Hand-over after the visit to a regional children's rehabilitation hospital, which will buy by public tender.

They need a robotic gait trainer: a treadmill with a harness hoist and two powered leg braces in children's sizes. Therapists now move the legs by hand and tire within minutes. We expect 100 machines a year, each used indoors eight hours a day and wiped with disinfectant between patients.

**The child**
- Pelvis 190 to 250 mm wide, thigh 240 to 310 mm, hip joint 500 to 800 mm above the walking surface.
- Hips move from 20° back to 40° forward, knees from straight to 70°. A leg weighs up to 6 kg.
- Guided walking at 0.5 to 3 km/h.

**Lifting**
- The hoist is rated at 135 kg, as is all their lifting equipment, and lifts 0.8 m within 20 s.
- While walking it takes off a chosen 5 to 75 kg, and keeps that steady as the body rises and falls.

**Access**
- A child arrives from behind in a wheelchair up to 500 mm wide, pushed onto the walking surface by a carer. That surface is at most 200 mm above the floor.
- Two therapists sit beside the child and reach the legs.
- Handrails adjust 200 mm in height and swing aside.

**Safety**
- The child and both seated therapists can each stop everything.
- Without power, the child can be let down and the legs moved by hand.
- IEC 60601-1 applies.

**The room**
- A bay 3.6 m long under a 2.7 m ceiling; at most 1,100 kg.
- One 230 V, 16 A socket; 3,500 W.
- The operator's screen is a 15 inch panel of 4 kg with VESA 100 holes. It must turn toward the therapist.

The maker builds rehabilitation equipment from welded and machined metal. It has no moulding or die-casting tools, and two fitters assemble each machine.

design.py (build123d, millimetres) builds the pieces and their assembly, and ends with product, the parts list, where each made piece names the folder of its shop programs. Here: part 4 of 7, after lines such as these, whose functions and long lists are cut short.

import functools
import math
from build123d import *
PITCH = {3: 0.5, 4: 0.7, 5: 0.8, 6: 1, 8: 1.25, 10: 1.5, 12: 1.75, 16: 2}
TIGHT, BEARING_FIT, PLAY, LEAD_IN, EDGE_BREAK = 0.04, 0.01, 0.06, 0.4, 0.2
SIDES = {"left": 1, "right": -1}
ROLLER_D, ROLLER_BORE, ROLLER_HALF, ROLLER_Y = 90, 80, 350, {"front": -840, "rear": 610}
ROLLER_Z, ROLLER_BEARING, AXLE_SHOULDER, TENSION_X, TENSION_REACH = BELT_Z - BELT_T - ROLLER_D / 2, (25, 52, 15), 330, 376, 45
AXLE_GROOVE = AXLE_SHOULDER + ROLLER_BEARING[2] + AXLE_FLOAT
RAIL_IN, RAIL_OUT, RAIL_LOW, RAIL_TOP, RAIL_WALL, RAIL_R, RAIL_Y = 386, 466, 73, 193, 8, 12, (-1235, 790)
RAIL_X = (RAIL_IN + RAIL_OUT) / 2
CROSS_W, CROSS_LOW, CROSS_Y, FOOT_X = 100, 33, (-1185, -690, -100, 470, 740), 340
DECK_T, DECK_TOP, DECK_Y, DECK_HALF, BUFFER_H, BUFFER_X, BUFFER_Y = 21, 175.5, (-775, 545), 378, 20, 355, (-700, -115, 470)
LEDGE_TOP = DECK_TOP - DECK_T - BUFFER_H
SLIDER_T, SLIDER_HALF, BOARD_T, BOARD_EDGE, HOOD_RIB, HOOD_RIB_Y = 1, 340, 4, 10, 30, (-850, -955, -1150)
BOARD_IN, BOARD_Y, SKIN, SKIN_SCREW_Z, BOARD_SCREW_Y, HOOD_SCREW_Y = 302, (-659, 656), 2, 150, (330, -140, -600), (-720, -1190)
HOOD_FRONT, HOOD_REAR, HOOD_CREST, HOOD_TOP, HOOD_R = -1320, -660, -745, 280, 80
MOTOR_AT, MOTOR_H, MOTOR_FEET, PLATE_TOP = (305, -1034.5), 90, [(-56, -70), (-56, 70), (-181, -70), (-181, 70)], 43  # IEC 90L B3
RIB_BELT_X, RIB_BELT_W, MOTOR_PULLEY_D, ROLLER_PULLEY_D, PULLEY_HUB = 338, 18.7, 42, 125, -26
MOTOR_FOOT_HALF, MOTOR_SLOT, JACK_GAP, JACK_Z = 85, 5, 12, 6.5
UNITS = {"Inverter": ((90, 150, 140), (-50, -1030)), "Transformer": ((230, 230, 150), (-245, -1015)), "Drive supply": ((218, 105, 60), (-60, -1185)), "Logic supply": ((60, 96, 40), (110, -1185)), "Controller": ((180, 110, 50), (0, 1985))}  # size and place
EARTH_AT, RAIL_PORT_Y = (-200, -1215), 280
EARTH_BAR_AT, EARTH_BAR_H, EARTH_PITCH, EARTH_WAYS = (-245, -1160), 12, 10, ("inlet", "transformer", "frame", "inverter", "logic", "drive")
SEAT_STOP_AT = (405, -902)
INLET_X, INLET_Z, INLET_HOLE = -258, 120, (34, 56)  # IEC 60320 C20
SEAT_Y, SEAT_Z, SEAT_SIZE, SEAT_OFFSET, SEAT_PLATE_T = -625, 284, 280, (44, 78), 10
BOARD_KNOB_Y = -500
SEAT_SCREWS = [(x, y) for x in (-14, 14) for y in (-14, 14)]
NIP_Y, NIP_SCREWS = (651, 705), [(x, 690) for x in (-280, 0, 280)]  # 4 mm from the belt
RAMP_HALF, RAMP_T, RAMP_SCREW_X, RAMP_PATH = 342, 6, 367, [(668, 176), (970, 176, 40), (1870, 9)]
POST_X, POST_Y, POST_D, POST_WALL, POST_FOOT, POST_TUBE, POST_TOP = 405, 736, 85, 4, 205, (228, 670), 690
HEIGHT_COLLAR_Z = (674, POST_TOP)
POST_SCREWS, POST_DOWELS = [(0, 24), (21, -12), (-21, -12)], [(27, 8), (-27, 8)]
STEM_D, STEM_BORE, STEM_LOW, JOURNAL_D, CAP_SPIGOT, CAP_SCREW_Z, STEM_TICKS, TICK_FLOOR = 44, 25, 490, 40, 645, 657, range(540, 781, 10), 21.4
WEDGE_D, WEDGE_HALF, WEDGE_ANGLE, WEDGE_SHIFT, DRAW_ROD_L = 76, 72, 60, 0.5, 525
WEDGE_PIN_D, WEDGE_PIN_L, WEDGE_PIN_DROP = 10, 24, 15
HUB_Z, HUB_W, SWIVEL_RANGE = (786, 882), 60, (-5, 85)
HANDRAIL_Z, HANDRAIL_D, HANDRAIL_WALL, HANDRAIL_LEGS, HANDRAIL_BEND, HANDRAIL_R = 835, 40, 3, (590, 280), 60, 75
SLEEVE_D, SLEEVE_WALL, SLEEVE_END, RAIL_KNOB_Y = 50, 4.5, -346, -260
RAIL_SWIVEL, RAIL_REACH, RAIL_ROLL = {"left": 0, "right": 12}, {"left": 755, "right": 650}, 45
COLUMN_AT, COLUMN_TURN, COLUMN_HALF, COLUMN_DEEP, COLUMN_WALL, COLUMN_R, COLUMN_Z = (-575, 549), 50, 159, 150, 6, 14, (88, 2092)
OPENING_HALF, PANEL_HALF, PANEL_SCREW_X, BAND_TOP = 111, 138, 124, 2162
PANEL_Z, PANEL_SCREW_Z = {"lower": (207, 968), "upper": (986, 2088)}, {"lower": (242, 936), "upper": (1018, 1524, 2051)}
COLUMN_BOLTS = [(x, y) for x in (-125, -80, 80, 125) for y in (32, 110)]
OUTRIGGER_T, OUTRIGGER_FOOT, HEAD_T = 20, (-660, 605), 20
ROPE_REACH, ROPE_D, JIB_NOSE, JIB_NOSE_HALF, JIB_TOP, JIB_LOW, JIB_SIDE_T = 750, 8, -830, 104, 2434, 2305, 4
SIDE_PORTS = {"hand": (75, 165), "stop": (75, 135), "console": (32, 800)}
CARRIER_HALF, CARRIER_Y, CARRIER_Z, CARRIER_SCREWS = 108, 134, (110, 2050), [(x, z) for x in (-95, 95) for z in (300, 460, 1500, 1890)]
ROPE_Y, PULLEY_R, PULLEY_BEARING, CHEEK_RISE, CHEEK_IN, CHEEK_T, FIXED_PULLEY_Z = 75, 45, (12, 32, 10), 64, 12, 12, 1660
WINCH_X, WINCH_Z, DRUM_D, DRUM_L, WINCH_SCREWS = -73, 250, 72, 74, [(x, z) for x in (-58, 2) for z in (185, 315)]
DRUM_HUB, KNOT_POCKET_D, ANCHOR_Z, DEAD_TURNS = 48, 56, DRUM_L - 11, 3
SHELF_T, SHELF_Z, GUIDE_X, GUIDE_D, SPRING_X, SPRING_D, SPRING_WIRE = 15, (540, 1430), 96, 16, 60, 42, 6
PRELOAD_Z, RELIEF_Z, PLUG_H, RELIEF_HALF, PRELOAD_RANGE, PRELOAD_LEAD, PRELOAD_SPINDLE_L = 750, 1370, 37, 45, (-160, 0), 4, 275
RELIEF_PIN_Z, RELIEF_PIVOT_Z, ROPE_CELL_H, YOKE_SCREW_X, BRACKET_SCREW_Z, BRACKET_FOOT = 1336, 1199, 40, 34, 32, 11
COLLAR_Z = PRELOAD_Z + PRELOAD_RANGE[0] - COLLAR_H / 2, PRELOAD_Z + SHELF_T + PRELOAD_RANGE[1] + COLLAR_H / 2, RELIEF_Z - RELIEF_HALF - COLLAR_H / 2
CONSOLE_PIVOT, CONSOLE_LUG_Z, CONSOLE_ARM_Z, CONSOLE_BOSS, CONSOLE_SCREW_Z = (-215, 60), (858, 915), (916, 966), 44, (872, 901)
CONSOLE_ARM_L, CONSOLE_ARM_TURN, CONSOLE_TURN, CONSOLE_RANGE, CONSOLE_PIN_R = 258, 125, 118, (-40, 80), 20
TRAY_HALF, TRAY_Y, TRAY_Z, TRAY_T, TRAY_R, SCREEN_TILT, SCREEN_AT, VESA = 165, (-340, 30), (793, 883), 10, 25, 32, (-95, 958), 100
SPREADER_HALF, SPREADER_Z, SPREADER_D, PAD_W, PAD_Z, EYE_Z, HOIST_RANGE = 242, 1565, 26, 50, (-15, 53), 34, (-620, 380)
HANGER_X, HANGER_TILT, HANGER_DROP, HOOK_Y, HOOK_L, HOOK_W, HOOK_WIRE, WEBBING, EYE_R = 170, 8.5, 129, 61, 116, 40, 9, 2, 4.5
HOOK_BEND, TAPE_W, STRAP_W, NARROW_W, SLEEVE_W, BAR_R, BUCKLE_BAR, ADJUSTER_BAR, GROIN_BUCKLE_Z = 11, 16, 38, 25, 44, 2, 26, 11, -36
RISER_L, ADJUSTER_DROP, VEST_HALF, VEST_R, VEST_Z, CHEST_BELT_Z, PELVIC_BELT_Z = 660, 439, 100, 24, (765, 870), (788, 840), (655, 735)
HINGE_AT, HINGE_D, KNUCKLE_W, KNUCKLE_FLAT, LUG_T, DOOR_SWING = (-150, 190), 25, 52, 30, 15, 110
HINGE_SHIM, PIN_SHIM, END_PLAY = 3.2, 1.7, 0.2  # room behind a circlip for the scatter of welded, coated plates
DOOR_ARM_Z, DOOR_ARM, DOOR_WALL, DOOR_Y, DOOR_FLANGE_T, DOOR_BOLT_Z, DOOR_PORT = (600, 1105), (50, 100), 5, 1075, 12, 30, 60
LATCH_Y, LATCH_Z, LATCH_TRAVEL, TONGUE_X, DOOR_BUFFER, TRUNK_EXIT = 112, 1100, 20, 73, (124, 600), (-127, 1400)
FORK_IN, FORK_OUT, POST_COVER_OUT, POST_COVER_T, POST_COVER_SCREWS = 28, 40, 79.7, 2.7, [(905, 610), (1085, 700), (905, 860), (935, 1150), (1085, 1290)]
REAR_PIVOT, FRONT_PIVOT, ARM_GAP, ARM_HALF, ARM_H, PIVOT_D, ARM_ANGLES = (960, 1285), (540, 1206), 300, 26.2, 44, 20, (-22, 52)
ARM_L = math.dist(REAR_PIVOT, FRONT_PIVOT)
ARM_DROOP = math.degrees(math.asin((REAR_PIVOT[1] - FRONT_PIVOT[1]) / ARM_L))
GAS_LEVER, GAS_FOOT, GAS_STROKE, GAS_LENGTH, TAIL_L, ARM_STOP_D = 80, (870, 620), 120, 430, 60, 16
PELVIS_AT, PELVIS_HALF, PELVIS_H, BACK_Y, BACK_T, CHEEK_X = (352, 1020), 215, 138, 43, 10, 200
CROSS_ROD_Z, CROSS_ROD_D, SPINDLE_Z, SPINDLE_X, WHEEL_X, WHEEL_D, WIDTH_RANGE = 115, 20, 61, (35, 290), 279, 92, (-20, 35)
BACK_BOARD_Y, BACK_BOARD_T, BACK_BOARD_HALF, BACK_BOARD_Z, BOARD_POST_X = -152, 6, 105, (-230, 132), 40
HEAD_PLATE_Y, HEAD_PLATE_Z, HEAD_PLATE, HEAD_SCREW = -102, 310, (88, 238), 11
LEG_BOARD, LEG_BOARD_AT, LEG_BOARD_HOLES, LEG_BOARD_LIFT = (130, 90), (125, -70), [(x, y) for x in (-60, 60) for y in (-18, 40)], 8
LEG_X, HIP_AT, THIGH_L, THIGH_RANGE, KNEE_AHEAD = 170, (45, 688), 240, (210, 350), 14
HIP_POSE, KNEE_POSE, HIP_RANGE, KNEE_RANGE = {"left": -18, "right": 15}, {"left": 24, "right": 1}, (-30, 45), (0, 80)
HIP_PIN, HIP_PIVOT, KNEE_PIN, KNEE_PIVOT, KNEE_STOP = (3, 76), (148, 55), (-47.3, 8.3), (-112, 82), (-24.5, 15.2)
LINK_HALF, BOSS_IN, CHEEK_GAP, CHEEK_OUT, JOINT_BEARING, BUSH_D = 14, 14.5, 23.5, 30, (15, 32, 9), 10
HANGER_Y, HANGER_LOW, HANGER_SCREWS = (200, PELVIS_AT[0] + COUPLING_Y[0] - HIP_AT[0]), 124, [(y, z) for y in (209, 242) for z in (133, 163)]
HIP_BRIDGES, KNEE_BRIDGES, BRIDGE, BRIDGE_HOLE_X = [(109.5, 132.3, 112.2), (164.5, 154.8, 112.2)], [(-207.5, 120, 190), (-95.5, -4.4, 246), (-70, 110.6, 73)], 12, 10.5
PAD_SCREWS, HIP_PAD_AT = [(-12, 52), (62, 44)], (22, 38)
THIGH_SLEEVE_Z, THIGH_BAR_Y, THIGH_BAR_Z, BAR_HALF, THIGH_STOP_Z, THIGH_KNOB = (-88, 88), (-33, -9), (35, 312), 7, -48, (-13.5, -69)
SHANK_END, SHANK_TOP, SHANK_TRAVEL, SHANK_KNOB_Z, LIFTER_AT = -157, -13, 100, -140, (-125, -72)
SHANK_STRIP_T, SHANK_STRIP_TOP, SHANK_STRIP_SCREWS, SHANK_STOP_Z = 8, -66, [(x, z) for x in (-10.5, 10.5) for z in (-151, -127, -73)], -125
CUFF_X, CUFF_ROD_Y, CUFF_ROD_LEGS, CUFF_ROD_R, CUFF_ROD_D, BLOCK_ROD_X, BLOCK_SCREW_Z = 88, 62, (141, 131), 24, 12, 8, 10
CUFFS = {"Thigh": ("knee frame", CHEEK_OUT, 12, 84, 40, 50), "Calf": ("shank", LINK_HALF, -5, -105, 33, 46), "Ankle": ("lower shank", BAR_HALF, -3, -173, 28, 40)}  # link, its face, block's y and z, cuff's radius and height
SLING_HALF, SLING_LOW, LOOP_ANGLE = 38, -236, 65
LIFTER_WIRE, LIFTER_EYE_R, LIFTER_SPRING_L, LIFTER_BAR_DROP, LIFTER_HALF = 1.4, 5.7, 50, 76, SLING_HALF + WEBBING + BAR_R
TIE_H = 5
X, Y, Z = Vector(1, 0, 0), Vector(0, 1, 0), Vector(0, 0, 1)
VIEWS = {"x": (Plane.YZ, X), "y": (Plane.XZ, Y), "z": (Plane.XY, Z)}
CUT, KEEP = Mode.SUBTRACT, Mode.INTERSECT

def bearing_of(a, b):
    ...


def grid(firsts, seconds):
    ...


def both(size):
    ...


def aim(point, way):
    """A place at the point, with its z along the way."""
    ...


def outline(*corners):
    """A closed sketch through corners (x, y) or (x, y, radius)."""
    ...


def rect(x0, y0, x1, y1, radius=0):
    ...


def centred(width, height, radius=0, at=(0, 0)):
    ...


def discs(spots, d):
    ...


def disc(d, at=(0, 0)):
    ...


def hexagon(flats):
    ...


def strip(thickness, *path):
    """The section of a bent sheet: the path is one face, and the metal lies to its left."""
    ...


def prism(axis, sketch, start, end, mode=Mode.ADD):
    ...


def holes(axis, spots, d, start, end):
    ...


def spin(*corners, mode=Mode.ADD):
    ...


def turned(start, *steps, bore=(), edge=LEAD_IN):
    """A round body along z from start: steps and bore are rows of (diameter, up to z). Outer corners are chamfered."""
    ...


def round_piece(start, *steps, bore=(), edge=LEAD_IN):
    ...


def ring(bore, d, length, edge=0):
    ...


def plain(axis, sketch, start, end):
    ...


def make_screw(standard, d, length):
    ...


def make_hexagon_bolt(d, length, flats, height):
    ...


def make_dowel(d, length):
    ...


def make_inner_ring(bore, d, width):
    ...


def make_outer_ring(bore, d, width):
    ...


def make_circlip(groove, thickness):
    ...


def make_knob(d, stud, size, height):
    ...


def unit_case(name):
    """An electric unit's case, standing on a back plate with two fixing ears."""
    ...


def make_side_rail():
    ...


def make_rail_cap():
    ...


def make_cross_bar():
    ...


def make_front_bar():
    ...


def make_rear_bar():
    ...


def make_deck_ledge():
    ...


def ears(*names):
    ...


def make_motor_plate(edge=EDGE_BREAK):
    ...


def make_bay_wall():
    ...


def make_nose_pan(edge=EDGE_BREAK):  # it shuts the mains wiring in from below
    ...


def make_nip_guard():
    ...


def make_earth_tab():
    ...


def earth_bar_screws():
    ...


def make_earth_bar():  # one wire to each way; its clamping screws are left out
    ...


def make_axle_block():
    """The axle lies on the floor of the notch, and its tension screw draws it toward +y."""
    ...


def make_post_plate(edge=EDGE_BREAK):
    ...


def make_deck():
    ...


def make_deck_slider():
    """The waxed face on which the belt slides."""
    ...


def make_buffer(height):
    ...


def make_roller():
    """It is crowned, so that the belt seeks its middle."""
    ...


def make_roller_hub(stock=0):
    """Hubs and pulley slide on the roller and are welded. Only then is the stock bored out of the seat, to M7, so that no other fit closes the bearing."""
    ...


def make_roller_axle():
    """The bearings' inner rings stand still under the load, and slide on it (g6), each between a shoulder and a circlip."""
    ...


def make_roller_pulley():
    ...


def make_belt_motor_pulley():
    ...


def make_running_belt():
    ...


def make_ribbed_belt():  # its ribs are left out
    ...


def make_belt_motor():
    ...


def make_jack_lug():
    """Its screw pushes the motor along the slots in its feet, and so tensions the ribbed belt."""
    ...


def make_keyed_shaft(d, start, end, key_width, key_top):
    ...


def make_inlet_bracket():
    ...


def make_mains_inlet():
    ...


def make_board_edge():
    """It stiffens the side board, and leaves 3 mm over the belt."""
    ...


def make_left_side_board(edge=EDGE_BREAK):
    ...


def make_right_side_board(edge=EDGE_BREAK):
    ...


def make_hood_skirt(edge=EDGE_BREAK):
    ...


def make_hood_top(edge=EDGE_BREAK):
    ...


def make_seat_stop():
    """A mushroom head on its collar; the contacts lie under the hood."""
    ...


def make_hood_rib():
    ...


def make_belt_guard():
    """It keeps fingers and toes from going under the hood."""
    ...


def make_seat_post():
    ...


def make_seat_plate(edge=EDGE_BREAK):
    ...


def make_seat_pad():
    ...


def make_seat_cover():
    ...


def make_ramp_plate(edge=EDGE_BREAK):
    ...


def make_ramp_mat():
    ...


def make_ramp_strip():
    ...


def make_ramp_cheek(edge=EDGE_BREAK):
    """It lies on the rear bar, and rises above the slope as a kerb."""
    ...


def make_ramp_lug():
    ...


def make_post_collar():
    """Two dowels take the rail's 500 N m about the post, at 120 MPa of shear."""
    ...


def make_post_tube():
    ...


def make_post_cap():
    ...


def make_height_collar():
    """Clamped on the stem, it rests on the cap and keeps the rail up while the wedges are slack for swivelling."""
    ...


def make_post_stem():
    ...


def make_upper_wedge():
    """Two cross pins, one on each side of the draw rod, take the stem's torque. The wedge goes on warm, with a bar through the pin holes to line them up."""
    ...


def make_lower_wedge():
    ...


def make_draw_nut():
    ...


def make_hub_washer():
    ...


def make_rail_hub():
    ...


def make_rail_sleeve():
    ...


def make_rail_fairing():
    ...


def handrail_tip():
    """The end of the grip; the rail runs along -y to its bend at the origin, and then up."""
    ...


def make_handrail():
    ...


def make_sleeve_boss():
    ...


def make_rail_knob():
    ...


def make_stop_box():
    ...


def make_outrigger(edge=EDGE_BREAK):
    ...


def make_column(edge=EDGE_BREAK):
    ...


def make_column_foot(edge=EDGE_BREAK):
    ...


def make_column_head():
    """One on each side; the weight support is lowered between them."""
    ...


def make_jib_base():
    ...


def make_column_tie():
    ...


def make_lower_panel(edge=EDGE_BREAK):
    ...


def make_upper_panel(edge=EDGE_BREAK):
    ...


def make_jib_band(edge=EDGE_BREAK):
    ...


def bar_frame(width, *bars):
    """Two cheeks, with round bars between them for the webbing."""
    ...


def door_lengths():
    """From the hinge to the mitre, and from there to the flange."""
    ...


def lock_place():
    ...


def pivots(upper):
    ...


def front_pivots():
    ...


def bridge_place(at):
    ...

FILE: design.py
def make_lifter_spring():
    """It hangs on the rod by its upper eye; the coil is drawn as a tube."""
    with BuildPart() as spring:
        turned(LIFTER_EYE_R - LIFTER_SPRING_L, (2 * LIFTER_EYE_R + LIFTER_WIRE, -7.5), edge=0.6)
        holes("z", [(0, 0)], 2 * LIFTER_EYE_R - LIFTER_WIRE, 0, -LIFTER_SPRING_L)
        prism("z", centred(LIFTER_WIRE, 2 * LIFTER_EYE_R), -9, -7.5)
        prism("z", disc(1.2), -8, -LIFTER_EYE_R)
        prism("z", centred(2 * LIFTER_EYE_R, 1.2), LIFTER_EYE_R - LIFTER_SPRING_L, LIFTER_EYE_R - LIFTER_SPRING_L + LIFTER_WIRE)
        with Locations(aim((0, 0, 0), X), aim((0, 0, -LIFTER_SPRING_L), Y)):
            Torus(LIFTER_EYE_R, LIFTER_WIRE / 2)
    return spring.part


def make_lifter_buckle():
    """From the bar for the toe sling; the spring's lower eye hangs in its hole."""
    hole = LIFTER_BAR_DROP - LIFTER_SPRING_L - LIFTER_EYE_R - 0.9
    with BuildPart() as buckle:
        bar_frame(NARROW_W, 0, 8)
        prism("y", outline((-NARROW_W / 2 - 3, 8), (NARROW_W / 2 + 3, 8), (0, hole + 8, 6)), -1.5, 1.5)
        holes("y", [(0, hole)], 4, -1.5, 1.5)
    return buckle.part


def make_lifter_strap():
    """It keeps the two springs apart on the rod, and pads the instep."""
    return plain("x", strip(-WEBBING, (5, -100), (5, 5, 5), (-5, 5, 5), (-5, -12, 20), (2.9, -40, 20), (2.9, -85)), *both(LIFTER_HALF - 7))


def make_toe_sling():
    """Both ends are pulled through the lifter's buckles."""
    x, top = LIFTER_HALF - BAR_R, LIFTER_AT[1] - LIFTER_BAR_DROP + BAR_R
    half = [(x, SLING_LOW - WEBBING, 20), (x, top, BAR_R), (x + 2 * BAR_R, top, BAR_R), (x + 2 * BAR_R, top - 70)]
    return plain("y", strip(WEBBING, *[(-corner[0], *corner[1:]) for corner in half[::-1]], *half), *both(NARROW_W / 2))

def make_heel_strap():
    half, front = SLING_HALF + WEBBING, LIFTER_AT[0] - 10
    return plain("z", strip(WEBBING, (-half, front), (-half, 36, 34), (half, 36, 34), (half, front)), SLING_LOW + 14, SLING_LOW + 39)


# ----- What holds the cables
def make_tie_mount():
    with BuildPart() as mount:
        prism("z", centred(19, 19, 2), 0, 1.5)
        prism("z", centred(10, 6), 0, TIE_H)
        prism("y", rect(-2.5, 1.5, 2.5, 3.5), -4, 4, CUT)
    return mount.part


def make_gland(d, bore):
    with BuildPart() as gland:
        prism("z", hexagon(d + 3), 0, 3.5)
        spin((0, -8), (d / 2, -8), (d / 2, 5.5), (d / 2 + 2, 5.5), (d / 2 + 2, 22, 4), (0, 22))
        holes("z", [(0, 0)], d - 4, -8, 14)
        holes("z", [(0, 0)], bore, 14, 22)
    return gland.part


def make_sleeve_grommet(d, length):
    return round_piece(-length, (d + 0.4, 0), (d + 6, 2), bore=[(d - 4, 2)], edge=0)


def make_hand_control():
    with BuildPart() as control:
        prism("z", centred(130, 50, 20), 0, 24)
        fillet(control.edges().group_by(Axis.Z)[-1], 10)
        prism("z", discs(grid((-35, -10, 15), both(9)), 12), 24, 25.5)
    return control.part


# ----- The parts list. A seat is (body, place, words that tell the copies of a piece apart).
STEEL, SHEET, TURNING, STAINLESS = "mild steel S235", "steel DC01", "steel C45", "stainless steel 304"
ALU, ALU_SHEET, POM = "aluminium 6061-T6", "aluminium 5052-H32", "acetal (POM)"
WHITE, BLACK, GREY, ANODISED, ZINC, BRIGHT, CLOTH = "#eeeeea paint", "#18181a paint", "#96969c paint", "anodised aluminium", "zinc steel", "stainless steel", "#1c1b1e fabric"
WEBBINGS = {TAPE_W: "tubular Dyneema and polyamide tape 16 x 2 to EN 565, 22 kN", STRAP_W: "woven polyester harness webbing 38 x 2, 20 kN"}
FOAM, LEATHERETTE = "#3a3a3c rubber", "#1c1b1e plastic"
WORLD, PIECES, COPIES = Pos(), {}, {}


def listed(name, shape, entry, where):
    PIECES[name], box = entry, shape.bounding_box()
    for number, (body, place, words) in enumerate(where, 1):
        COPIES[f"{name}-{number}"] = {"piece": name, "body": body, "place": place, "words": set(words.split()), "box": box}
    return [place * shape for _, place, _ in where]


def made(name, shape, material, finish, where, **more):
    return listed(name, shape, {"folder": name.lower().replace(" ", "_"), "material": material, "finish": finish, **more}, where)


def bought(name, shape, sold_as, material, finish, grams, where, *threads, **more):
    return listed(name, shape, {"bought": sold_as, "material": material, "finish": finish, "grams": grams, "threads": list(threads), **more}, where)


def standard(name, shape, sold_as, where, **more):
    return listed(name, shape, {"bought": sold_as, **more}, where)


def screws(name, norm, d, length, where, **more):
    return standard(name, make_screw(norm, d, length), f"{norm} M{d}x{length}", where, **more)


def dowels(name, d, length, where):
    return standard(name, make_dowel(d, length), f"ISO2338 {d}x{length}", where)


def hard_pins(name, d, length, where):
    return bought(name, make_dowel(d, length), f"hardened dowel pin ISO 8734, {d} x {length}", "bearing steel 100Cr6", "steel", round(0.0062 * d * d * length, 1), where)


def shims(name, bore, d, room, where):
    pack = round(room - END_PLAY, 1)
    return bought(name, ring(bore + 0.1, d, pack), f"shim rings DIN 988 {bore} x {d}, a pack of 0 to {2 * pack:g} picked to leave {END_PLAY}", "steel", "steel", round(0.0062 * (d * d - bore * bore) * pack, 1), where)


def webbing(name, shape, width, finish, where):
    """Bought by the metre with its woven edges and its test certificate; only its ends are cut, with a hot knife."""
    length = round(shape.volume / width / WEBBING / 5) * 5
    return bought(name, shape, f"{WEBBINGS[width]}, hot-cut to {length}", "fabric", finish, round(0.0008 * shape.volume, 1), where)


def thread(male, d, start, end, pitch=None, at=(0, 0)):
    return {"male": male, "d": d, "pitch": pitch or PITCH[d], "from": [*at, start], "to": [*at, end]}


def cross_thread(d, start, end):
    return {"male": False, "d": d, "pitch": PITCH[d], "from": list(start), "to": list(end)}


def on(body, frame, *places, words=""):
    return [(body, frame * place, f"{body} {words}") for place in places or [Pos()]]


def fixed(*places, words=""):
    return on("frame", Pos(), *places, words=words)


def heads(axis, spots, at, sense=1):
    """Places on a face across the axis, with z along the axis or against it."""
    plane, way = VIEWS[axis]
    return [aim(plane.from_local_coords(spot) + way * at, way * sense) for spot in spots]


def mirrored(spots, at, sense=1):
    """The same on both sides of x = 0."""
    return heads("x", spots, at, sense) + heads("x", spots, -at, -sense)


def point(frame, *at):
    return [round(v, 4) for v in (frame * Pos(*at)).position]


def way_in(frame, way):
    return [round(v, 6) for v in (frame * Pos(Vector(way).normalized())).position - frame.position]


def of(pieces, words=""):
    """The copies of the pieces (named with commas between them) that answer to all the words."""
    return [name for piece in pieces.split(", ") for name, copy in COPIES.items() if copy["piece"] == piece and set(words.split()) <= copy["words"]]


def one(piece, words=""):
    return of(piece, words)[0]


def within(a, b, gap=0.6):
    seen, own, other = a["place"].inverse() * b["place"], a["box"], b["box"]
    corners = [point(seen, x, y, z) for x in (other.min.X, other.max.X) for y in (other.min.Y, other.max.Y) for z in (other.min.Z, other.max.Z)]
    return all(min(row) < high + gap and max(row) > low - gap for row, low, high in zip(zip(*corners), own.min, own.max))


def join(kind, pieces, others):
    """Each copy of the pieces is joined to the copies of the others that it lies against."""
    pairs = [(a, b) for a in of(pieces) for b in of(others) if COPIES[a]["body"] == COPIES[b]["body"]]
    return [[a, b, kind] for a, b in pairs if within(COPIES[a], COPIES[b]) and within(COPIES[b], COPIES[a])]


def put(pieces, travel=40, way=Z, words="", frame=None):
    """Steps for the pieces in turn; the way is each copy's own, unless a frame is given."""
    steps = {}
    for name in of(pieces, words):
        steps.setdefault((COPIES[name]["piece"], *way_in(COPIES[name]["place"] if frame is None else frame, way)), []).append(name)
    return [{"put": names, "from": list(key[1:]), "travel": travel} for key, names in steps.items()]


def put_unit(pieces, travel=40, way=Z, words="", frame=None):
    """The parts of a bought unit go in together."""
    rows = zip(*[put(piece, travel, way, words, frame) for piece in pieces.split(", ")])
    return [{**row[0], "put": [name for step in row for name in step["put"]]} for row in rows]


def laid(pieces, how, words=""):
    return [{"put": of(piece, words), "in_place": how} for piece in pieces.split(", ")]


def bring(names, frame, *path):
    """The path leads from their place outward."""
    return [{"put": names, "path": [[round(b - a, 3) for a, b in zip(point(frame, 0, 0, 0), point(frame, *move))] for move in path]}]


def group(name, frame, *steps, path):
    """What is built on the bench, and then brought in."""
    return [{"group": name, "steps": [step for row in steps for step in row]}, *bring(["@" + name], frame, *path)]


def freedom(name, kind, base, moves, frame, axis, travel=None, at=(0, 0, 0), **more):
    return {"name": name, "type": kind, "on": base, "moves": moves, "at": point(frame, *at), "axis": way_in(frame, axis), **({"range": [round(end, 2) for end in travel]} if travel else {}), **more}


def stop(name, at, first, second):
    return {"joint": name, "at": round(at, 2), "between": [first, second]}


ROLLERS = {end: Pos(0, y, ROLLER_Z) * Rot(0, 0, 180 * (y < 0)) for end, y in ROLLER_Y.items()}
BELT_MOTOR = Pos(*MOTOR_AT, PLATE_TOP)
UNIT_AT = {name: Pos(*at, RAIL_LOW if "supply" in name else PLATE_TOP) for name, (_, at) in UNITS.items()}
JACKS = [BELT_MOTOR * Pos(x, MOTOR_FOOT_HALF, 0) for x, y in MOTOR_FEET if y > 0]
BELT_SHAFT = BELT_MOTOR * Pos(0, 0, MOTOR_H) * Rot(0, 90, 0)
POSTS = {side: Pos(s * POST_X, POST_Y, 0) for side, s in SIDES.items()}
HUBS = {side: POSTS[side] * Rot(0, 0, s * RAIL_SWIVEL[side]) for side, s in SIDES.items()}
HANDRAILS = {side: HUBS[side] * Pos(0, -RAIL_REACH[side], HANDRAIL_Z + 0.5) * Rot(0, -s * RAIL_ROLL, 0) for side, s in SIDES.items()}
STOP_BOX = HANDRAILS["right"] * handrail_tip() * Pos(0, 0, 45 - HANDRAIL_LEGS[1]) * Rot(-90, 0, 0) * Rot(0, 0, 180)  # at the foot of the grip, facing the child
SEATS = [Pos(s * RAIL_X, SEAT_Y, SEAT_Z + SEAT_PLATE_T / 2) * Rot(0, 0, turn) for s, turn in ((1, -90), (-1, 0))]
SEAT_PADS = [seat * Pos(x, SEAT_OFFSET[1], SEAT_PLATE_T / 2) for seat, x in zip(SEATS, both(SEAT_OFFSET[0]))] + [Pos(x, -960, HOOD_TOP) for x in both(200)]


def rollers(turning, *places):
    return [seat for end in ROLLERS for seat in on(f"{end} roller" if turning else "frame", ROLLERS[end], *places, words=end)]


def seat_stops(place):
    return [seat for side, s in SIDES.items() for seat in fixed(Pos(s * SEAT_STOP_AT[0], SEAT_STOP_AT[1], HOOD_TOP) * place, words=side)]


def rails(part, *places):
    frames = {"post": POSTS, "handrail": HUBS}[part]
    return [seat for side in SIDES for seat in on("frame" if part == "post" else f"{side} {part}", frames[side], *places, words=side)]


COLUMN = Pos(*COLUMN_AT) * Rot(0, 0, COLUMN_TURN)
JIB_ROPE = COLUMN * Pos(PULLEY_R, ROPE_Y, JIB_TOP - CHEEK_RISE) * Rot(0, 0, bearing_of((PULLEY_R, ROPE_Y), (0, -ROPE_REACH)))
JIB_SPAN, YOKE_Z = math.hypot(PULLEY_R, ROPE_Y + ROPE_REACH), RELIEF_Z + SHELF_T + ROPE_CELL_H
PULLEYS = {"fixed": COLUMN * Pos(-2 * PULLEY_R, ROPE_Y, FIXED_PULLEY_Z) * Rot(90, 0, 0), "moving": COLUMN * Pos(0, ROPE_Y, YOKE_Z + CHEEK_RISE) * Rot(90, 0, 0),
           "root": JIB_ROPE * Pos(PULLEY_R, 0, 0) * Rot(-90, 0, 0), "tip": JIB_ROPE * Pos(JIB_SPAN - PULLEY_R, 0, 0) * Rot(-90, 0, 0)}
WINCH = COLUMN * Plane(origin=(WINCH_X, ROPE_Y, WINCH_Z), x_dir=Z, z_dir=-X).location
CONSOLE_ARM = COLUMN * Pos(*CONSOLE_PIVOT) * Rot(0, 0, CONSOLE_ARM_TURN)
CONSOLE = CONSOLE_ARM * Pos(CONSOLE_ARM_L, 0, 0) * Rot(0, 0, CONSOLE_TURN)
SCREEN = CONSOLE * Pos(0, *SCREEN_AT) * Rot(SCREEN_TILT, 0, 0)
UNIT_AT["Controller"] = COLUMN * Pos(0, CARRIER_Y, UNITS["Controller"][1][1]) * Rot(90, 0, 0)
COLLARS = [Pos(x, ROPE_Y, z) * Rot(0, 180 * (x < 0), 0) for x, z in grid(both(GUIDE_X), COLLAR_Z)]
HARNESS = Pos(*point(COLUMN, 0, -ROPE_REACH, 0))
SPREADER = HARNESS * Pos(0, 0, SPREADER_Z)
HANGERS = [Pos(x, 0, 0) for x in both(HANGER_X)]
HOOKS = [Pos(s * HANGER_X, y, 0.4 - HANGER_DROP - HOOK_BEND) * Rot(0, s * HANGER_TILT, 0) * Pos(0, 0, HOOK_BEND) * Rot(0, 0, 180 * (y < 0)) for s in both(1) for y in both(HOOK_Y)]
LOOPS = [hook * Pos(0, 0, HOOK_WIRE - HOOK_L + 0.4) for hook in HOOKS]
ADJUSTERS = [loop * Pos(0, EYE_R + WEBBING + BAR_R, -ADJUSTER_DROP) for loop in LOOPS]
GROINS = [Pos(s * 48, 0, PELVIC_BELT_Z[1] - 22) * Rot(0, s * 12, 0) for s in both(1)]
GROIN_BUCKLES = [groin * Pos(0, -HOOK_Y - EYE_R - 2 * WEBBING - BAR_R, GROIN_BUCKLE_Z) for groin in GROINS]
WAIST = [Pos(0, 0, CHEST_BELT_Z[1]) * Rot(0, turn, 0) for turn in (0, 180)]
STRAP_SEAT = PELVIS_AT[0] + BACK_BOARD_Y + BACK_BOARD_T + WEBBING


def column(*places, body="frame", words=""):
    return on(body, COLUMN, *places, words=words)


def pulleys(which, turning, *places):
    return [seat for name in which.split() for seat in on(f"{name} pulley" if turning else "relief" if name == "moving" else "frame", PULLEYS[name], *places, words=name)]


HINGE = COLUMN * Pos(*HINGE_AT)
MITRE = HINGE * Pos(door_lengths()[0], 0, 0)
ARMS = {name: Pos(0, *at) * Rot(ARM_DROOP, 0, 0) for name, at in zip(("upper arm", "lower arm"), pivots(REAR_PIVOT))}
GAS_EYE = point(ARMS["lower arm"], 0, -GAS_LEVER, 0)[1:]
GAS = Pos(0, *GAS_FOOT) * Rot(bearing_of(GAS_FOOT, GAS_EYE) - 90, 0, 0)
PELVIS = Pos(0, *PELVIS_AT)
BACK_PADS = {which: Pos(0, BACK_BOARD_Y, z) * Rot(90, 0, 0) for which, z in (("pelvis", BACK_BOARD_Z[0] + 47), ("back", -8))}
HEAD_REST = PELVIS * Pos(0, HEAD_PLATE_Y + BACK_BOARD_T, HEAD_PLATE_Z) * Rot(90, 0, 0)
SPINDLES = {side: PELVIS * Plane(origin=(0, 0, SPINDLE_Z), x_dir=Y, z_dir=X * s).location for side, s in SIDES.items()}
BOARDS = {side: PELVIS * Plane(origin=(s * LEG_BOARD_AT[0], BACK_Y + BACK_T + LEG_BOARD_LIFT, LEG_BOARD_AT[1]), x_dir=-X, z_dir=Y).location for side, s in SIDES.items()}
LUGS = [Pos(0, 0, z + up) for z in DOOR_ARM_Z for up in (-DOOR_ARM[1] / 2 - 2 - LUG_T, DOOR_ARM[1] / 2 + 3)]
LOCK = aim((-FORK_OUT, *lock_place()), -X)
HINGE_TOP = DOOR_ARM_Z[1] + DOOR_ARM[1] / 2 + 3 + LUG_T


def door(*places):
    return on("door", Pos(), *places)


def pelvis(*places):
    return on("pelvis", PELVIS, *places)


def arm_pins(x, sense):
    return door(*heads("x", pivots(REAR_PIVOT), x, sense)) + pelvis(*heads("x", front_pivots(), x, sense))


def carriers(places):
    return [seat for side, s in SIDES.items() for seat in on(f"{side} carrier", PELVIS, *places(s))]


def spindles(*places):
    return [seat for side in SIDES for seat in on(f"{side} spindle", SPINDLES[side], *places)]


def boards(*places):
    return [seat for side in SIDES for seat in on("pelvis", BOARDS[side], *places, words=side)]


LINKS = {}
for side, s in SIDES.items():
    hip = Pos(s * LEG_X, *HIP_AT)
    thigh = hip * Rot(-HIP_POSE[side], 0, 0)
    knee = thigh * Pos(0, -KNEE_AHEAD, -THIGH_L)
    shank = knee * Rot(KNEE_POSE[side], 0, 0)
    LINKS[side] = {"carrier": hip, "thigh": thigh, "knee frame": knee, "shank": shank, "lower shank": shank}
LEG_JOINTS = {"hip": ("carrier", "thigh", HIP_PIVOT, HIP_PIN), "knee": ("knee frame", "shank", KNEE_PIVOT, KNEE_PIN)}
DRIVES = {"relief": (COLUMN * Pos(0, ROPE_Y, RELIEF_PIVOT_Z) * Rot(180, 0, 0), RELIEF_PIN_Z - RELIEF_PIVOT_Z)}
for side in SIDES:
    for joint, (upper, lower, pivot, pin) in LEG_JOINTS.items():
        tail, head = point(LINKS[side][upper], 0, *pivot), point(LINKS[side][lower], 0, *pin)
        DRIVES[f"{side} {joint}"] = Pos(*tail) * Rot(bearing_of(head[1:], tail[1:]) - 90, 0, 180), math.dist(head, tail)


def drives(part, *places):
    """Seats in all five drives; the one in the column doesn't swing."""
    body = lambda name: {"relief drive": "frame", "relief screw": "relief"}.get(f"{name} {part}", f"{name} {part}")
    return [seat for name, (frame, reach) in DRIVES.items() for seat in on(body(name), frame * Pos(0, 0, -reach * (part == "screw")), *places, words=name)]


def legs(link, places=lambda s: [Pos()], words="", only=SIDES):
    seated = []
    for side in only:
        for place in places(SIDES[side]):
            seated += on(f"{side} {link}", LINKS[side][link], place, words=f"{words} {'outer' if place.position.X * SIDES[side] > 0 else 'inner'}")
    return seated


def plungers(moving):
    """Each thigh's and each shank's length is locked by an index plunger."""
    places = lambda s: {"thigh": aim((s * LINK_HALF, *THIGH_KNOB), X * s), "shank": aim((0, LINK_HALF + SHANK_STRIP_T, SHANK_KNOB_Z), Y)}
    return [seat for side, s in SIDES.items() for link, place in places(s).items() for seat in on(f"{side} {link}" + " plunger" * moving, LINKS[side][link], place)]


def leg_joints(lower, places):
    """Seats at hips and knees, on the link above or below the joint."""
    return [seat for joint, row in LEG_JOINTS.items() for seat in legs(row[lower], lambda s: places(s, row[2 + lower]), joint)]


def cuff_blocks(*places, only=CUFFS):
    return [seat for cuff, (link, x, y, z, _, _) in CUFFS.items() if cuff in only for seat in legs(link, lambda s: [Pos(s * x, y, z) * Rot(0, 90 - 90 * s, 0) * place for place in places], cuff)]


def cuffs(which, place=lambda s, cuff: Pos()):
    return [seat for cuff in which.split() for seat in legs(CUFFS[cuff][0], lambda s: [Pos(-s * CUFF_X, 0, CUFFS[cuff][3]) * place(s, cuff)], cuff)]


def hip_pad_place(s):
    return [Plane(origin=(-s * (CHEEK_OUT + 10), *HIP_PAD_AT), x_dir=Y, z_dir=X * -s).location]


def loop_place(s, cuff):
    return Rot(0, 0, -s * LOOP_ANGLE) * Pos(0, -CUFFS[cuff][4] - 8 - WEBBING, 0) * Rot(90, 0, 90 + 90 * s)


def lifters(*places):
    return legs("lower shank", lambda s: [Pos(-s * CUFF_X + x, *LIFTER_AT) * place for x in both(LIFTER_HALF) for place in places])


def bridges(*places):
    return [seat for link, joint, rows in (("carrier", "hip", HIP_BRIDGES), ("knee frame", "knee", KNEE_BRIDGES)) for seat in legs(link, lambda s: [bridge_place(at) * place for at in rows for place in places], joint)]


PLUNGER, LIFT_LOCK = "spring index plunger M8 x 1, pin 4, stroke 6", "spring index plunger M16 x 1.5 with rest position, pin 8, stroke 12"
TREADMILL_MOTOR = "inverter-duty treadmill motor, three-phase 230 V 1.5 kW, 1420 rpm, shaft height 90, with slotted feet and encoder"
HOIST_MOTOR = "bevel-planetary gear motor 48 V 150 W, 12 rpm, 70 N m, with power-off brake, release lever, centrifugal lowering brake and end switches"
GAS_SPRING = f"gas spring 2250 N with trimming valve and a long eye on its tube, {GAS_STROKE} stroke, {GAS_LENGTH} between its eyes"
BALL_SCREW, MOTOR, POTENTIOMETER = "ball screw and nut 12 x 4, thread 127 long, nose M20 x 1, 8.8 kN", "brushed DC servo motor 40 mm, 48 V 150 W, 0.187 N m, 7500 rpm, with encoder", "precision potentiometer 5 k with two ears and slotted shaft"


def mount(frame, at, face, along):
    return frame * Plane(origin=at, x_dir=along, z_dir=face).location


def lane(name, s, y, *heights):
    """Tie mounts down one side wall of the column."""
    return {f"{name} {i}": ("frame", mount(COLUMN, (s * (COLUMN_HALF - COLUMN_WALL), y, z), X * -s, -Z), "Column") for i, z in enumerate(heights, 1)}


TIES = {
    **lane("supply", 1, 118, 1760, 1500, 1240, 940, 720, 500, 260), **lane("controls", 1, 76, 1700, 1500, 1240, 940, 720, 500, 230), **lane("support", 1, 32, 1740, 1520, 1210, 920, 720, 520, 340),
    **lane("trunk", -1, 104, 1760, 1520), **lane("console", -1, 32, 1760, 1300, 890),
    "supply 8": ("frame", mount(WORLD, (-530, 545, RAIL_LOW - OUTRIGGER_T), -Z, (1, -1.5, 0)), "Outrigger"), "supply 9": ("frame", mount(WORLD, (-RAIL_X, -1200, RAIL_TOP), Z, X), "Side rail", "right"),
    "supply mouth": ("frame", mount(WORLD, (-RAIL_X, RAIL_Y[0] + 12, RAIL_LOW + RAIL_WALL), Z, -Y), "Side rail", "right"),
    "seat nose": ("frame", mount(WORLD, (200, -1222, RAIL_LOW), Z, X), "Front bar"),
    **{f"seat {side}": ("frame", mount(WORLD, (s * RAIL_X, -1090, RAIL_TOP), Z, Y), "Side rail", side) for side, s in SIDES.items()},
    "controls 8": ("frame", mount(COLUMN, (-30, 60, COLUMN_Z[0]), Z, -X), "Column foot"),
    "console 4": ("console", mount(CONSOLE_ARM, (130, 0, CONSOLE_ARM_Z[0]), -Z, X), "Console arm"), "console 5": ("console", mount(CONSOLE, (-70, 5, TRAY_Z[1]), Z, -X), "Tray top"),
    "trunk 3": ("door", mount(WORLD, (FORK_IN, 1095, 1185), -X, Z), "Back post plate"),
    **{f"trunk {i}": ("lower arm", mount(ARMS["lower arm"], (0, y, ARM_H / 2), Z, -Y), "Lower arm") for i, y in ((4, -129), (5, 34 - ARM_L))},
    "trunk 6": ("pelvis", mount(PELVIS, (0, BACK_Y + BACK_T, -120), Y, -Z), "Pelvis plate"),
    **{f"{side} hanger": (f"{side} carrier", mount(LINKS[side]["carrier"], (s * 13, HANGER_Y[1], HANGER_LOW + 24), Y, -Z), "Leg hanger", side) for side, s in SIDES.items()},
}
GLANDS = [("frame", COLUMN * aim((-COLUMN_HALF, *at), -X), name) for name, at in SIDE_PORTS.items()]
TRUNK_GLANDS = [("frame", COLUMN * heads("y", [TRUNK_EXIT], COLUMN_DEEP)[0], "column"), ("door", HINGE * Pos(KNUCKLE_FLAT + DOOR_PORT, 0, DOOR_ARM_Z[1] + DOOR_ARM[1] / 2), "door")]
HAND_CONTROL = CONSOLE * Pos(60, TRAY_Y[0] + 60, TRAY_Z[1])


if __name__ == "__main__":
    assembly = Compound(children=[
        # Base and treadmill
        *made("Cross bar", make_cross_bar(), STEEL, WHITE, fixed(*[Pos(0, y, 0) for y in CROSS_Y[1:-1]])),  # Cross bar
        *made("Front bar", make_front_bar(), STEEL, WHITE, fixed(Pos(0, CROSS_Y[0], 0))),  # Front bar
        *made("Rear bar", make_rear_bar(), STEEL, WHITE, fixed(Pos(0, CROSS_Y[-1], 0))),  # Rear bar
        *made("Side rail", make_side_rail(), STEEL, WHITE, fixed(Pos(RAIL_X, 0, 0), words="left") + fixed(Pos(-RAIL_X, 0, 0), words="right")),  # Side rail
        *made("Rail cap", make_rail_cap(), STEEL, WHITE, fixed(*[Pos(x, RAIL_Y[1], (RAIL_LOW + RAIL_TOP) / 2) for x in both(RAIL_X)])),  # Rail cap
        *made("Deck ledge", make_deck_ledge(), STEEL, WHITE, fixed(*[Pos(x, BUFFER_Y[1], LEDGE_TOP) * Rot(0, 180, 180 * (x < 0)) for x in both(RAIL_IN)])),  # Deck ledge
        *made("Motor plate", make_motor_plate(), STEEL, WHITE, fixed()),  # Motor plate
        *made("Bay wall", make_bay_wall(), STEEL, WHITE, fixed(*[Pos(x, 0, 0) for x in both(RAIL_X)])),  # Bay wall
        *made("Nose pan", make_nose_pan(), STEEL, WHITE, fixed()),  # Nose pan
        *made("Axle block", make_axle_block(), STEEL, WHITE, rollers(False, *[Pos(x, 0, 0) for x in both(TENSION_X)])),  # Axle block
        *made("Post plate", make_post_plate(), STEEL, WHITE, fixed(POSTS["left"] * Pos(0, 0, POST_FOOT), POSTS["right"] * Pos(0, 0, RAIL_TOP) * Rot(0, 180, 0))),  # Post plate
        *made("Inlet bracket", make_inlet_bracket(), STEEL, WHITE, fixed()),  # Inlet bracket
        *bought("Levelling foot", round_piece(0, (80, 14), (24, 26), (16, 70), edge=1), "levelling foot M16 x 44, 80 across", "steel", ZINC, 310, fixed(*[Pos(*at) for at in grid(both(FOOT_X), (CROSS_Y[0], CROSS_Y[3])) + [OUTRIGGER_FOOT]]), thread(True, 16, 26, 70)),  # Levelling foot
        *bought("Deck buffer", make_buffer(BUFFER_H), "rubber buffer type B 30 x 20, M8", "rubber", "black rubber", 35, fixed(*heads("z", grid(both(BUFFER_X), BUFFER_Y), LEDGE_TOP)), thread(True, 8, 0, -8), thread(False, 8, BUFFER_H, BUFFER_H - 10)),  # Deck buffer
        *made("Deck", make_deck(), "plywood", "#3a2a20 paint", fixed(Pos(0, 0, DECK_TOP))),  # Deck
        *made("Deck slider", make_deck_slider(), "phenolic laminate", "#2a2018 plastic", fixed(Pos(0, 0, DECK_TOP))),  # Deck slider
        *screws("Deck screw", "ISO10642", 8, 30, fixed(*heads("z", grid(both(BUFFER_X), BUFFER_Y), DECK_TOP))),  # Deck screw
        *made("Roller", make_roller(), STEEL, ZINC, rollers(True, Rot(0, 90, 0))),  # Roller
        *made("Roller hub", make_roller_hub(), STEEL, ZINC, rollers(True, *mirrored([(0, 0)], AXLE_SHOULDER))),  # Roller hub
        *made("Roller axle", make_roller_axle(), TURNING, ZINC, rollers(False, Rot(0, 90, 0))),  # Roller axle
        *standard("Roller bearing inner", make_inner_ring(*ROLLER_BEARING), "BEARING 6205", rollers(False, *mirrored([(0, 0)], AXLE_SHOULDER))),  # Roller bearing inner
        *standard("Roller bearing outer", make_outer_ring(*ROLLER_BEARING), "BEARING 6205", rollers(True, *mirrored([(0, 0)], AXLE_SHOULDER))),  # Roller bearing outer
        *bought("Roller circlip", make_circlip(23.9, 1.2), "shaft circlip DIN 471 25 x 1.2", "spring steel", "blackened steel", 2, rollers(False, *mirrored([(0, 0)], AXLE_GROOVE)), flexible=True),  # Roller circlip
        *screws("Tension screw", "ISO4762", 8, 60, rollers(False, *heads("y", grid(both(TENSION_X), [0]), TENSION_REACH))),  # Tension screw
        *made("Roller pulley", make_roller_pulley(), STEEL, ZINC, on("front roller", aim((RIB_BELT_X, ROLLER_Y["front"], ROLLER_Z), X))),  # Roller pulley
        *bought("Running belt", make_running_belt(), "endless running belt 640 x 3190 x 3, PVC on polyester", "rubber", "#45434a rubber", 6800, fixed(), flexible=True),  # Running belt
        *bought("Ribbed belt", make_ribbed_belt(), "ribbed belt 8 PJ 660", "rubber", "black rubber", 50, fixed(Pos(RIB_BELT_X, 0, 0)), flexible=True),  # Ribbed belt
        *bought("Belt motor", make_belt_motor(), TREADMILL_MOTOR, "aluminium", "grey paint", 14500, fixed(BELT_MOTOR)),  # Belt motor
        *bought("Belt motor shaft", make_keyed_shaft(24, -60, 50, 8, 15), TREADMILL_MOTOR, "steel C45", "steel", 400, on("belt rotor", BELT_SHAFT)),  # Belt motor shaft
        *made("Belt motor pulley", make_belt_motor_pulley(), TURNING, ZINC, on("belt rotor", BELT_SHAFT * Pos(0, 0, RIB_BELT_X - MOTOR_AT[0]))),  # Belt motor pulley
        *screws("Key screw", "ISO4026", 6, 6, on("belt rotor", BELT_SHAFT * aim((0, 18, RIB_BELT_X - MOTOR_AT[0] + PULLEY_HUB + 8), Y)) + on("drum", WINCH * aim((0, 16, 2 + DRUM_HUB / 2), Y))),  # Key screw
        *standard("Belt motor bolt", make_hexagon_bolt(8, 20, 13, 5.3), "ISO4017 M8x20", on("frame", BELT_MOTOR, *heads("z", MOTOR_FEET, 11))),  # Belt motor bolt
        *made("Jack lug", make_jack_lug(), STEEL, WHITE, fixed(*JACKS)),  # Jack lug
        *screws("Jack screw", "ISO4762", 6, 30, fixed(*[jack * aim((0, 30, JACK_Z), Y) for jack in JACKS])),  # Jack screw
        *bought("Inverter", unit_case("Inverter"), "frequency inverter 230 V 1.5 kW with active power factor correction (8.6 A in), fan, encoder input, two-channel safe torque off and RS-485", "ABS", "dark grey plastic", 1700, fixed(UNIT_AT["Inverter"])),  # Inverter
        *bought("Transformer", unit_case("Transformer"), "medical isolating transformer 230 V 3600 VA, enclosed, with inrush limiter, thermal fuse and three outlets behind two-pole breakers of 10, 8 and 2 A", "steel", "grey paint", 32000, fixed(UNIT_AT["Transformer"])),  # Transformer
        *bought("Drive supply", unit_case("Drive supply"), "enclosed medical power supply 230 V to 48 V 1200 W (37 A for 5 s) with current limit and fan", "aluminium", "aluminium", 1900, fixed(UNIT_AT["Drive supply"])),  # Drive supply
        *bought("Logic supply", unit_case("Logic supply"), "enclosed medical power supply 230 V to 24 V 100 W", "aluminium", "aluminium", 380, fixed(UNIT_AT["Logic supply"])),  # Logic supply
        *bought("Earth bar", make_earth_bar(), "brass earth bar with six screw terminals for 4 mm2", "brass", "brass", 60, fixed(Pos(*EARTH_BAR_AT, RAIL_LOW))),  # Earth bar
        *screws("Mains unit screw", "ISO4762", 4, 10, fixed(*heads("z", ears("Inverter", "Transformer"), PLATE_TOP + 2), *heads("z", ears("Drive supply", "Logic supply") + earth_bar_screws(), RAIL_LOW + 2))),  # Mains unit screw
        *bought("Earth lock washer", ring(4.3, 8, 0.5), "serrated lock washer DIN 6798 A 4.3", "spring steel", ZINC, 0.2, fixed(Pos(*EARTH_AT, RAIL_LOW))),  # Earth lock washer
        *screws("Earth screw", "ISO4762", 4, 10, fixed(Pos(*EARTH_AT, RAIL_LOW + 1.5))),  # Earth screw
        *bought("Mains inlet", make_mains_inlet(), "IEC C20 snap-in filter inlet 250 V 16 A with two-pole switch and 16 A fuses", "PA6", "black plastic", 160, fixed(Pos(INLET_X, HOOD_FRONT + 8, INLET_Z))),  # Mains inlet
        *made("Left side board", make_left_side_board(), STEEL, WHITE, fixed()),  # Left side board
        *made("Right side board", make_right_side_board(), STEEL, WHITE, fixed()),  # Right side board
        *made("Board edge", make_board_edge(), STEEL, WHITE, [seat for side, s in SIDES.items() for seat in fixed(Pos(s * (BOARD_IN + BOARD_EDGE / 2), 0, RAIL_TOP - BOARD_EDGE / 2), words=side)]),  # Board edge
        *made("Hood skirt", make_hood_skirt(), SHEET, WHITE, fixed()),  # Hood skirt
        *made("Hood top", make_hood_top(), SHEET, WHITE, fixed()),  # Hood top

        *made("Hood rib", make_hood_rib(), STEEL, WHITE, fixed(*[Pos(0, y, HOOD_TOP - SKIN - HOOD_RIB / 2) for y in HOOD_RIB_Y])),  # Hood rib
        *bought("Seat stop", make_seat_stop(), "one-piece emergency stop button 40 for a 22 mm hole, 2 NC 24 V, with 2.8 mm tabs", "PC", "#c0281e plastic", 35, seat_stops(Pos()), thread(True, 22, 0, -14, 1)),  # Seat stop
        *bought("Seat stop nut", ring(22, 29, 5, 0.5), "ring nut M22 x 1 for push buttons", "PA6", "black plastic", 2, seat_stops(aim((0, 0, -SKIN), -Z)), thread(False, 22, 0, 5, 1)),  # Seat stop nut
        *made("Belt guard", make_belt_guard(), SHEET, WHITE, fixed()),  # Belt guard
        *bought("Earth tab", make_earth_tab(), "weld-on earth tab 6.3 x 0.8", "mild steel S235", ZINC, 1, fixed(Pos(-170, HOOD_FRONT + SKIN, RAIL_LOW + 12))),  # Earth tab
        *screws("Skin screw", "ISO7380", 6, 10, fixed(*mirrored(grid(BOARD_SCREW_Y, [SKIN_SCREW_Z]), RAIL_OUT + BOARD_T), *mirrored(grid(HOOD_SCREW_Y, [SKIN_SCREW_Z]), RAIL_OUT + SKIN)), finish=ZINC),  # Skin screw
        *bought("Board knob", round_piece(-12, (8, 0), (40, 4), (30, 24), edge=1), "knurled thumb screw M8 x 12 with collar", "stainless steel", BRIGHT, 150, fixed(Pos(-RAIL_X, BOARD_KNOB_Y, RAIL_TOP + BOARD_T)), thread(True, 8, 0, -12)),  # Board knob
        *made("Seat post", make_seat_post(), ALU, ANODISED, fixed(*heads("z", grid(both(RAIL_X), [SEAT_Y]), RAIL_TOP + BOARD_T))),  # Seat post
        *made("Seat plate", make_seat_plate(), STEEL, BLACK, fixed(SEATS[0], SEATS[1] * Rot(0, 180, 0))),  # Seat plate
        *screws("Seat screw", "ISO4762", 8, 110, fixed(*[seat * place for seat in SEATS for place in heads("z", SEAT_SCREWS, SEAT_PLATE_T / 2)])),  # Seat screw
        *made("Seat pad", make_seat_pad(), "foam", FOAM, fixed(*SEAT_PADS)),  # Seat pad
        *made("Seat cover", make_seat_cover(), "fabric", LEATHERETTE, fixed(*SEAT_PADS)),  # Seat cover
        *made("Ramp plate", make_ramp_plate(), STEEL, WHITE, fixed()),  # Ramp plate
        *made("Ramp cheek", make_ramp_cheek(), STEEL, WHITE, fixed(*[Pos(x, 0, 0) for x in both(RAMP_HALF + 4)])),  # Ramp cheek
        *made("Ramp lug", make_ramp_lug(), STEEL, WHITE, fixed(*[Pos(x, RAIL_Y[1], (CROSS_LOW + RAIL_LOW) / 2) for x in both(RAMP_SCREW_X)])),  # Ramp lug
        *screws("Ramp screw", "ISO4762", 8, 25, fixed(*heads("y", grid(both(RAMP_SCREW_X), [(CROSS_LOW + RAIL_LOW) / 2]), RAIL_Y[1] + 8))),  # Ramp screw
        *made("Nip guard", make_nip_guard(), STEEL, BLACK, fixed(Pos(0, 0, RAMP_PATH[0][1] - RAMP_T))),  # Nip guard
        *screws("Nip screw", "ISO7380", 6, 12, fixed(*heads("z", NIP_SCREWS, RAMP_PATH[0][1] - RAMP_T - 6, -1))),  # Nip screw
        *made("Ramp mat", make_ramp_mat(), "rubber", "#45434a rubber", fixed()),  # Ramp mat
        *made("Ramp strip", make_ramp_strip(), ALU, ANODISED, fixed(Pos(0, *RAMP_PATH[0]))),  # Ramp strip
        # Handrails
        *made("Post collar", make_post_collar(), STAINLESS, BRIGHT, rails("post")),  # Post collar
        *hard_pins("Post dowel", 10, 30, rails("post", *heads("z", POST_DOWELS, RAIL_TOP + 0.5))),  # Post dowel
        *made("Post tube", make_post_tube(), STEEL, WHITE, rails("post")),  # Post tube
        *screws("Post screw", "ISO4762", 8, 40, rails("post", *heads("z", POST_SCREWS, POST_TUBE[0] + 7))),  # Post screw
        *made("Post cap", make_post_cap(), ALU, ANODISED, rails("post")),  # Post cap
        *screws("Post cap screw", "ISO7380", 6, 16, rails("post", aim((0, POST_D / 2, CAP_SCREW_Z), Y))),  # Post cap screw
        *made("Height collar", make_height_collar(), ALU, ANODISED, rails("post")),  # Height collar
        *bought("Height knob", make_knob(8, 25, 40, 20), "star knob 40, M8 x 25 with brass tip", "PA6", "black plastic", 30, rails("post", aim((0, (STEM_D - PLAY) / 2 + 25, sum(HEIGHT_COLLAR_Z) / 2), Y)), thread(True, 8, 0, -25)),  # Height knob
        *made("Post stem", make_post_stem(), STAINLESS, BRIGHT, rails("handrail")),  # Post stem
        *made("Upper wedge", make_upper_wedge(), ALU, ANODISED, rails("handrail", Pos(-WEDGE_SHIFT, 0, STEM_LOW - WEDGE_HALF))),  # Upper wedge
        *hard_pins("Wedge pin", WEDGE_PIN_D, WEDGE_PIN_L, rails("handrail", *[aim((0, s * STEM_BORE / 2, STEM_LOW - WEDGE_PIN_DROP), Y * s) for s in both(1)])),  # Wedge pin
        *made("Lower wedge", make_lower_wedge(), ALU, ANODISED, rails("handrail", Pos(WEDGE_SHIFT, 0, STEM_LOW - WEDGE_HALF + 2 * WEDGE_SHIFT * math.tan(math.radians(WEDGE_ANGLE))))),  # Lower wedge
        *bought("Draw rod", round_piece(-DRAW_ROD_L, (12, 0), edge=1), "threaded rod DIN 976 M12 x 525, 8.8", "steel", ZINC, 380, rails("handrail", Pos(0, 0, HUB_Z[1] - 9)), thread(True, 12, 0, -DRAW_ROD_L)),  # Draw rod
        *made("Hub washer", make_hub_washer(), TURNING, ZINC, rails("handrail", Pos(0, 0, HUB_Z[1]))),  # Hub washer
        *bought("Draw nut", make_draw_nut(), "flat-head sleeve nut M12 with hexagon socket", "steel", "blackened steel", 65, rails("handrail", Pos(0, 0, HUB_Z[1] + 3)), thread(False, 12, -30, -8)),  # Draw nut
        *made("Rail hub", make_rail_hub(), STEEL, WHITE, rails("handrail")),  # Rail hub
        *made("Rail sleeve", make_rail_sleeve(), STEEL, WHITE, rails("handrail", Pos(0, 0, HANDRAIL_Z))),  # Rail sleeve
        *made("Rail fairing", make_rail_fairing(), "PA12", WHITE, rails("handrail", Pos(0, 0, HANDRAIL_Z))),  # Rail fairing
        *made("Handrail", make_handrail(), "structural steel S355", "#0e0e12 paint", [seat for side in SIDES for seat in on(f"{side} handrail", HANDRAILS[side])]),  # Handrail
        *bought("Rail plug", round_piece(-14, (HANDRAIL_D - 2 * HANDRAIL_WALL + PLAY, 0), (HANDRAIL_D, 5), edge=1), "ribbed plug for tube 40 x 3", "HDPE", "black plastic", 8, [seat for side in SIDES for seat in on(f"{side} handrail", HANDRAILS[side] * handrail_tip())]),  # Rail plug
        *made("Sleeve boss", make_sleeve_boss(), STEEL, WHITE, rails("handrail", Pos(0, RAIL_KNOB_Y, HANDRAIL_Z - SLEEVE_D / 2))),  # Sleeve boss
        *bought("Rail knob", make_rail_knob(), "star knob 54, steel stud M10 x 25 with dog point", "PA6", "black plastic", 48, rails("handrail", aim((0, RAIL_KNOB_Y, HANDRAIL_Z + 0.5 - HANDRAIL_D / 2 - 20), -Z)), thread(True, 10, 0, -20)),  # Rail knob
        *bought("Stop box", make_stop_box(), "emergency stop station 2 NC 24 V with clamp for 40 mm rails", "PC", "black plastic", 160, on("right handrail", STOP_BOX)),  # Stop box
        *bought("Stop button", round_piece(40, (22, 64), (32, 76), edge=2), "emergency stop station 2 NC 24 V with clamp for 40 mm rails", "PC", "#c0281e plastic", 20, on("right handrail", STOP_BOX)),  # Stop button
        # Column and jib
        *made("Outrigger", make_outrigger(), STEEL, WHITE, fixed()),  # Outrigger
        *made("Column", make_column(), STEEL, WHITE, column()),  # Column
        *made("Column foot", make_column_foot(), STEEL, WHITE, column()),  # Column foot
        *made("Column head", make_column_head(), STEEL, WHITE, column(*[Pos(0, COLUMN_DEEP / 2, COLUMN_Z[1] - HEAD_T) * Rot(0, 0, a) for a in (0, 180)])),  # Column head
        *made("Column tie", make_column_tie(), STEEL, WHITE, column(Pos(0, 0, COLUMN_Z[0]), Pos(0, 0, 915))),  # Column tie
        *screws("Foot bolt", "ISO4762", 12, 35, column(*heads("z", COLUMN_BOLTS, COLUMN_Z[0]))),  # Foot bolt
        *made("Lower panel", make_lower_panel(), ALU_SHEET, "#d9dbe2 paint", column()),  # Lower panel
        *made("Upper panel", make_upper_panel(), ALU_SHEET, "#d9dbe2 paint", column()),  # Upper panel
        *screws("Panel screw", "ISO7380", 6, 10, column(*heads("y", grid(both(PANEL_SCREW_X), PANEL_SCREW_Z["lower"] + PANEL_SCREW_Z["upper"]), -SKIN, -1)), finish=ZINC),  # Panel screw
        *made("Jib base", make_jib_base(), STEEL, WHITE, column(Pos(0, 0, COLUMN_Z[1]))),  # Jib base
        *made("Jib band", make_jib_band(), STEEL, GREY, column(*[Pos(0, COLUMN_DEEP / 2, 0) * Rot(0, 0, a) for a in (0, 180)])),  # Jib band
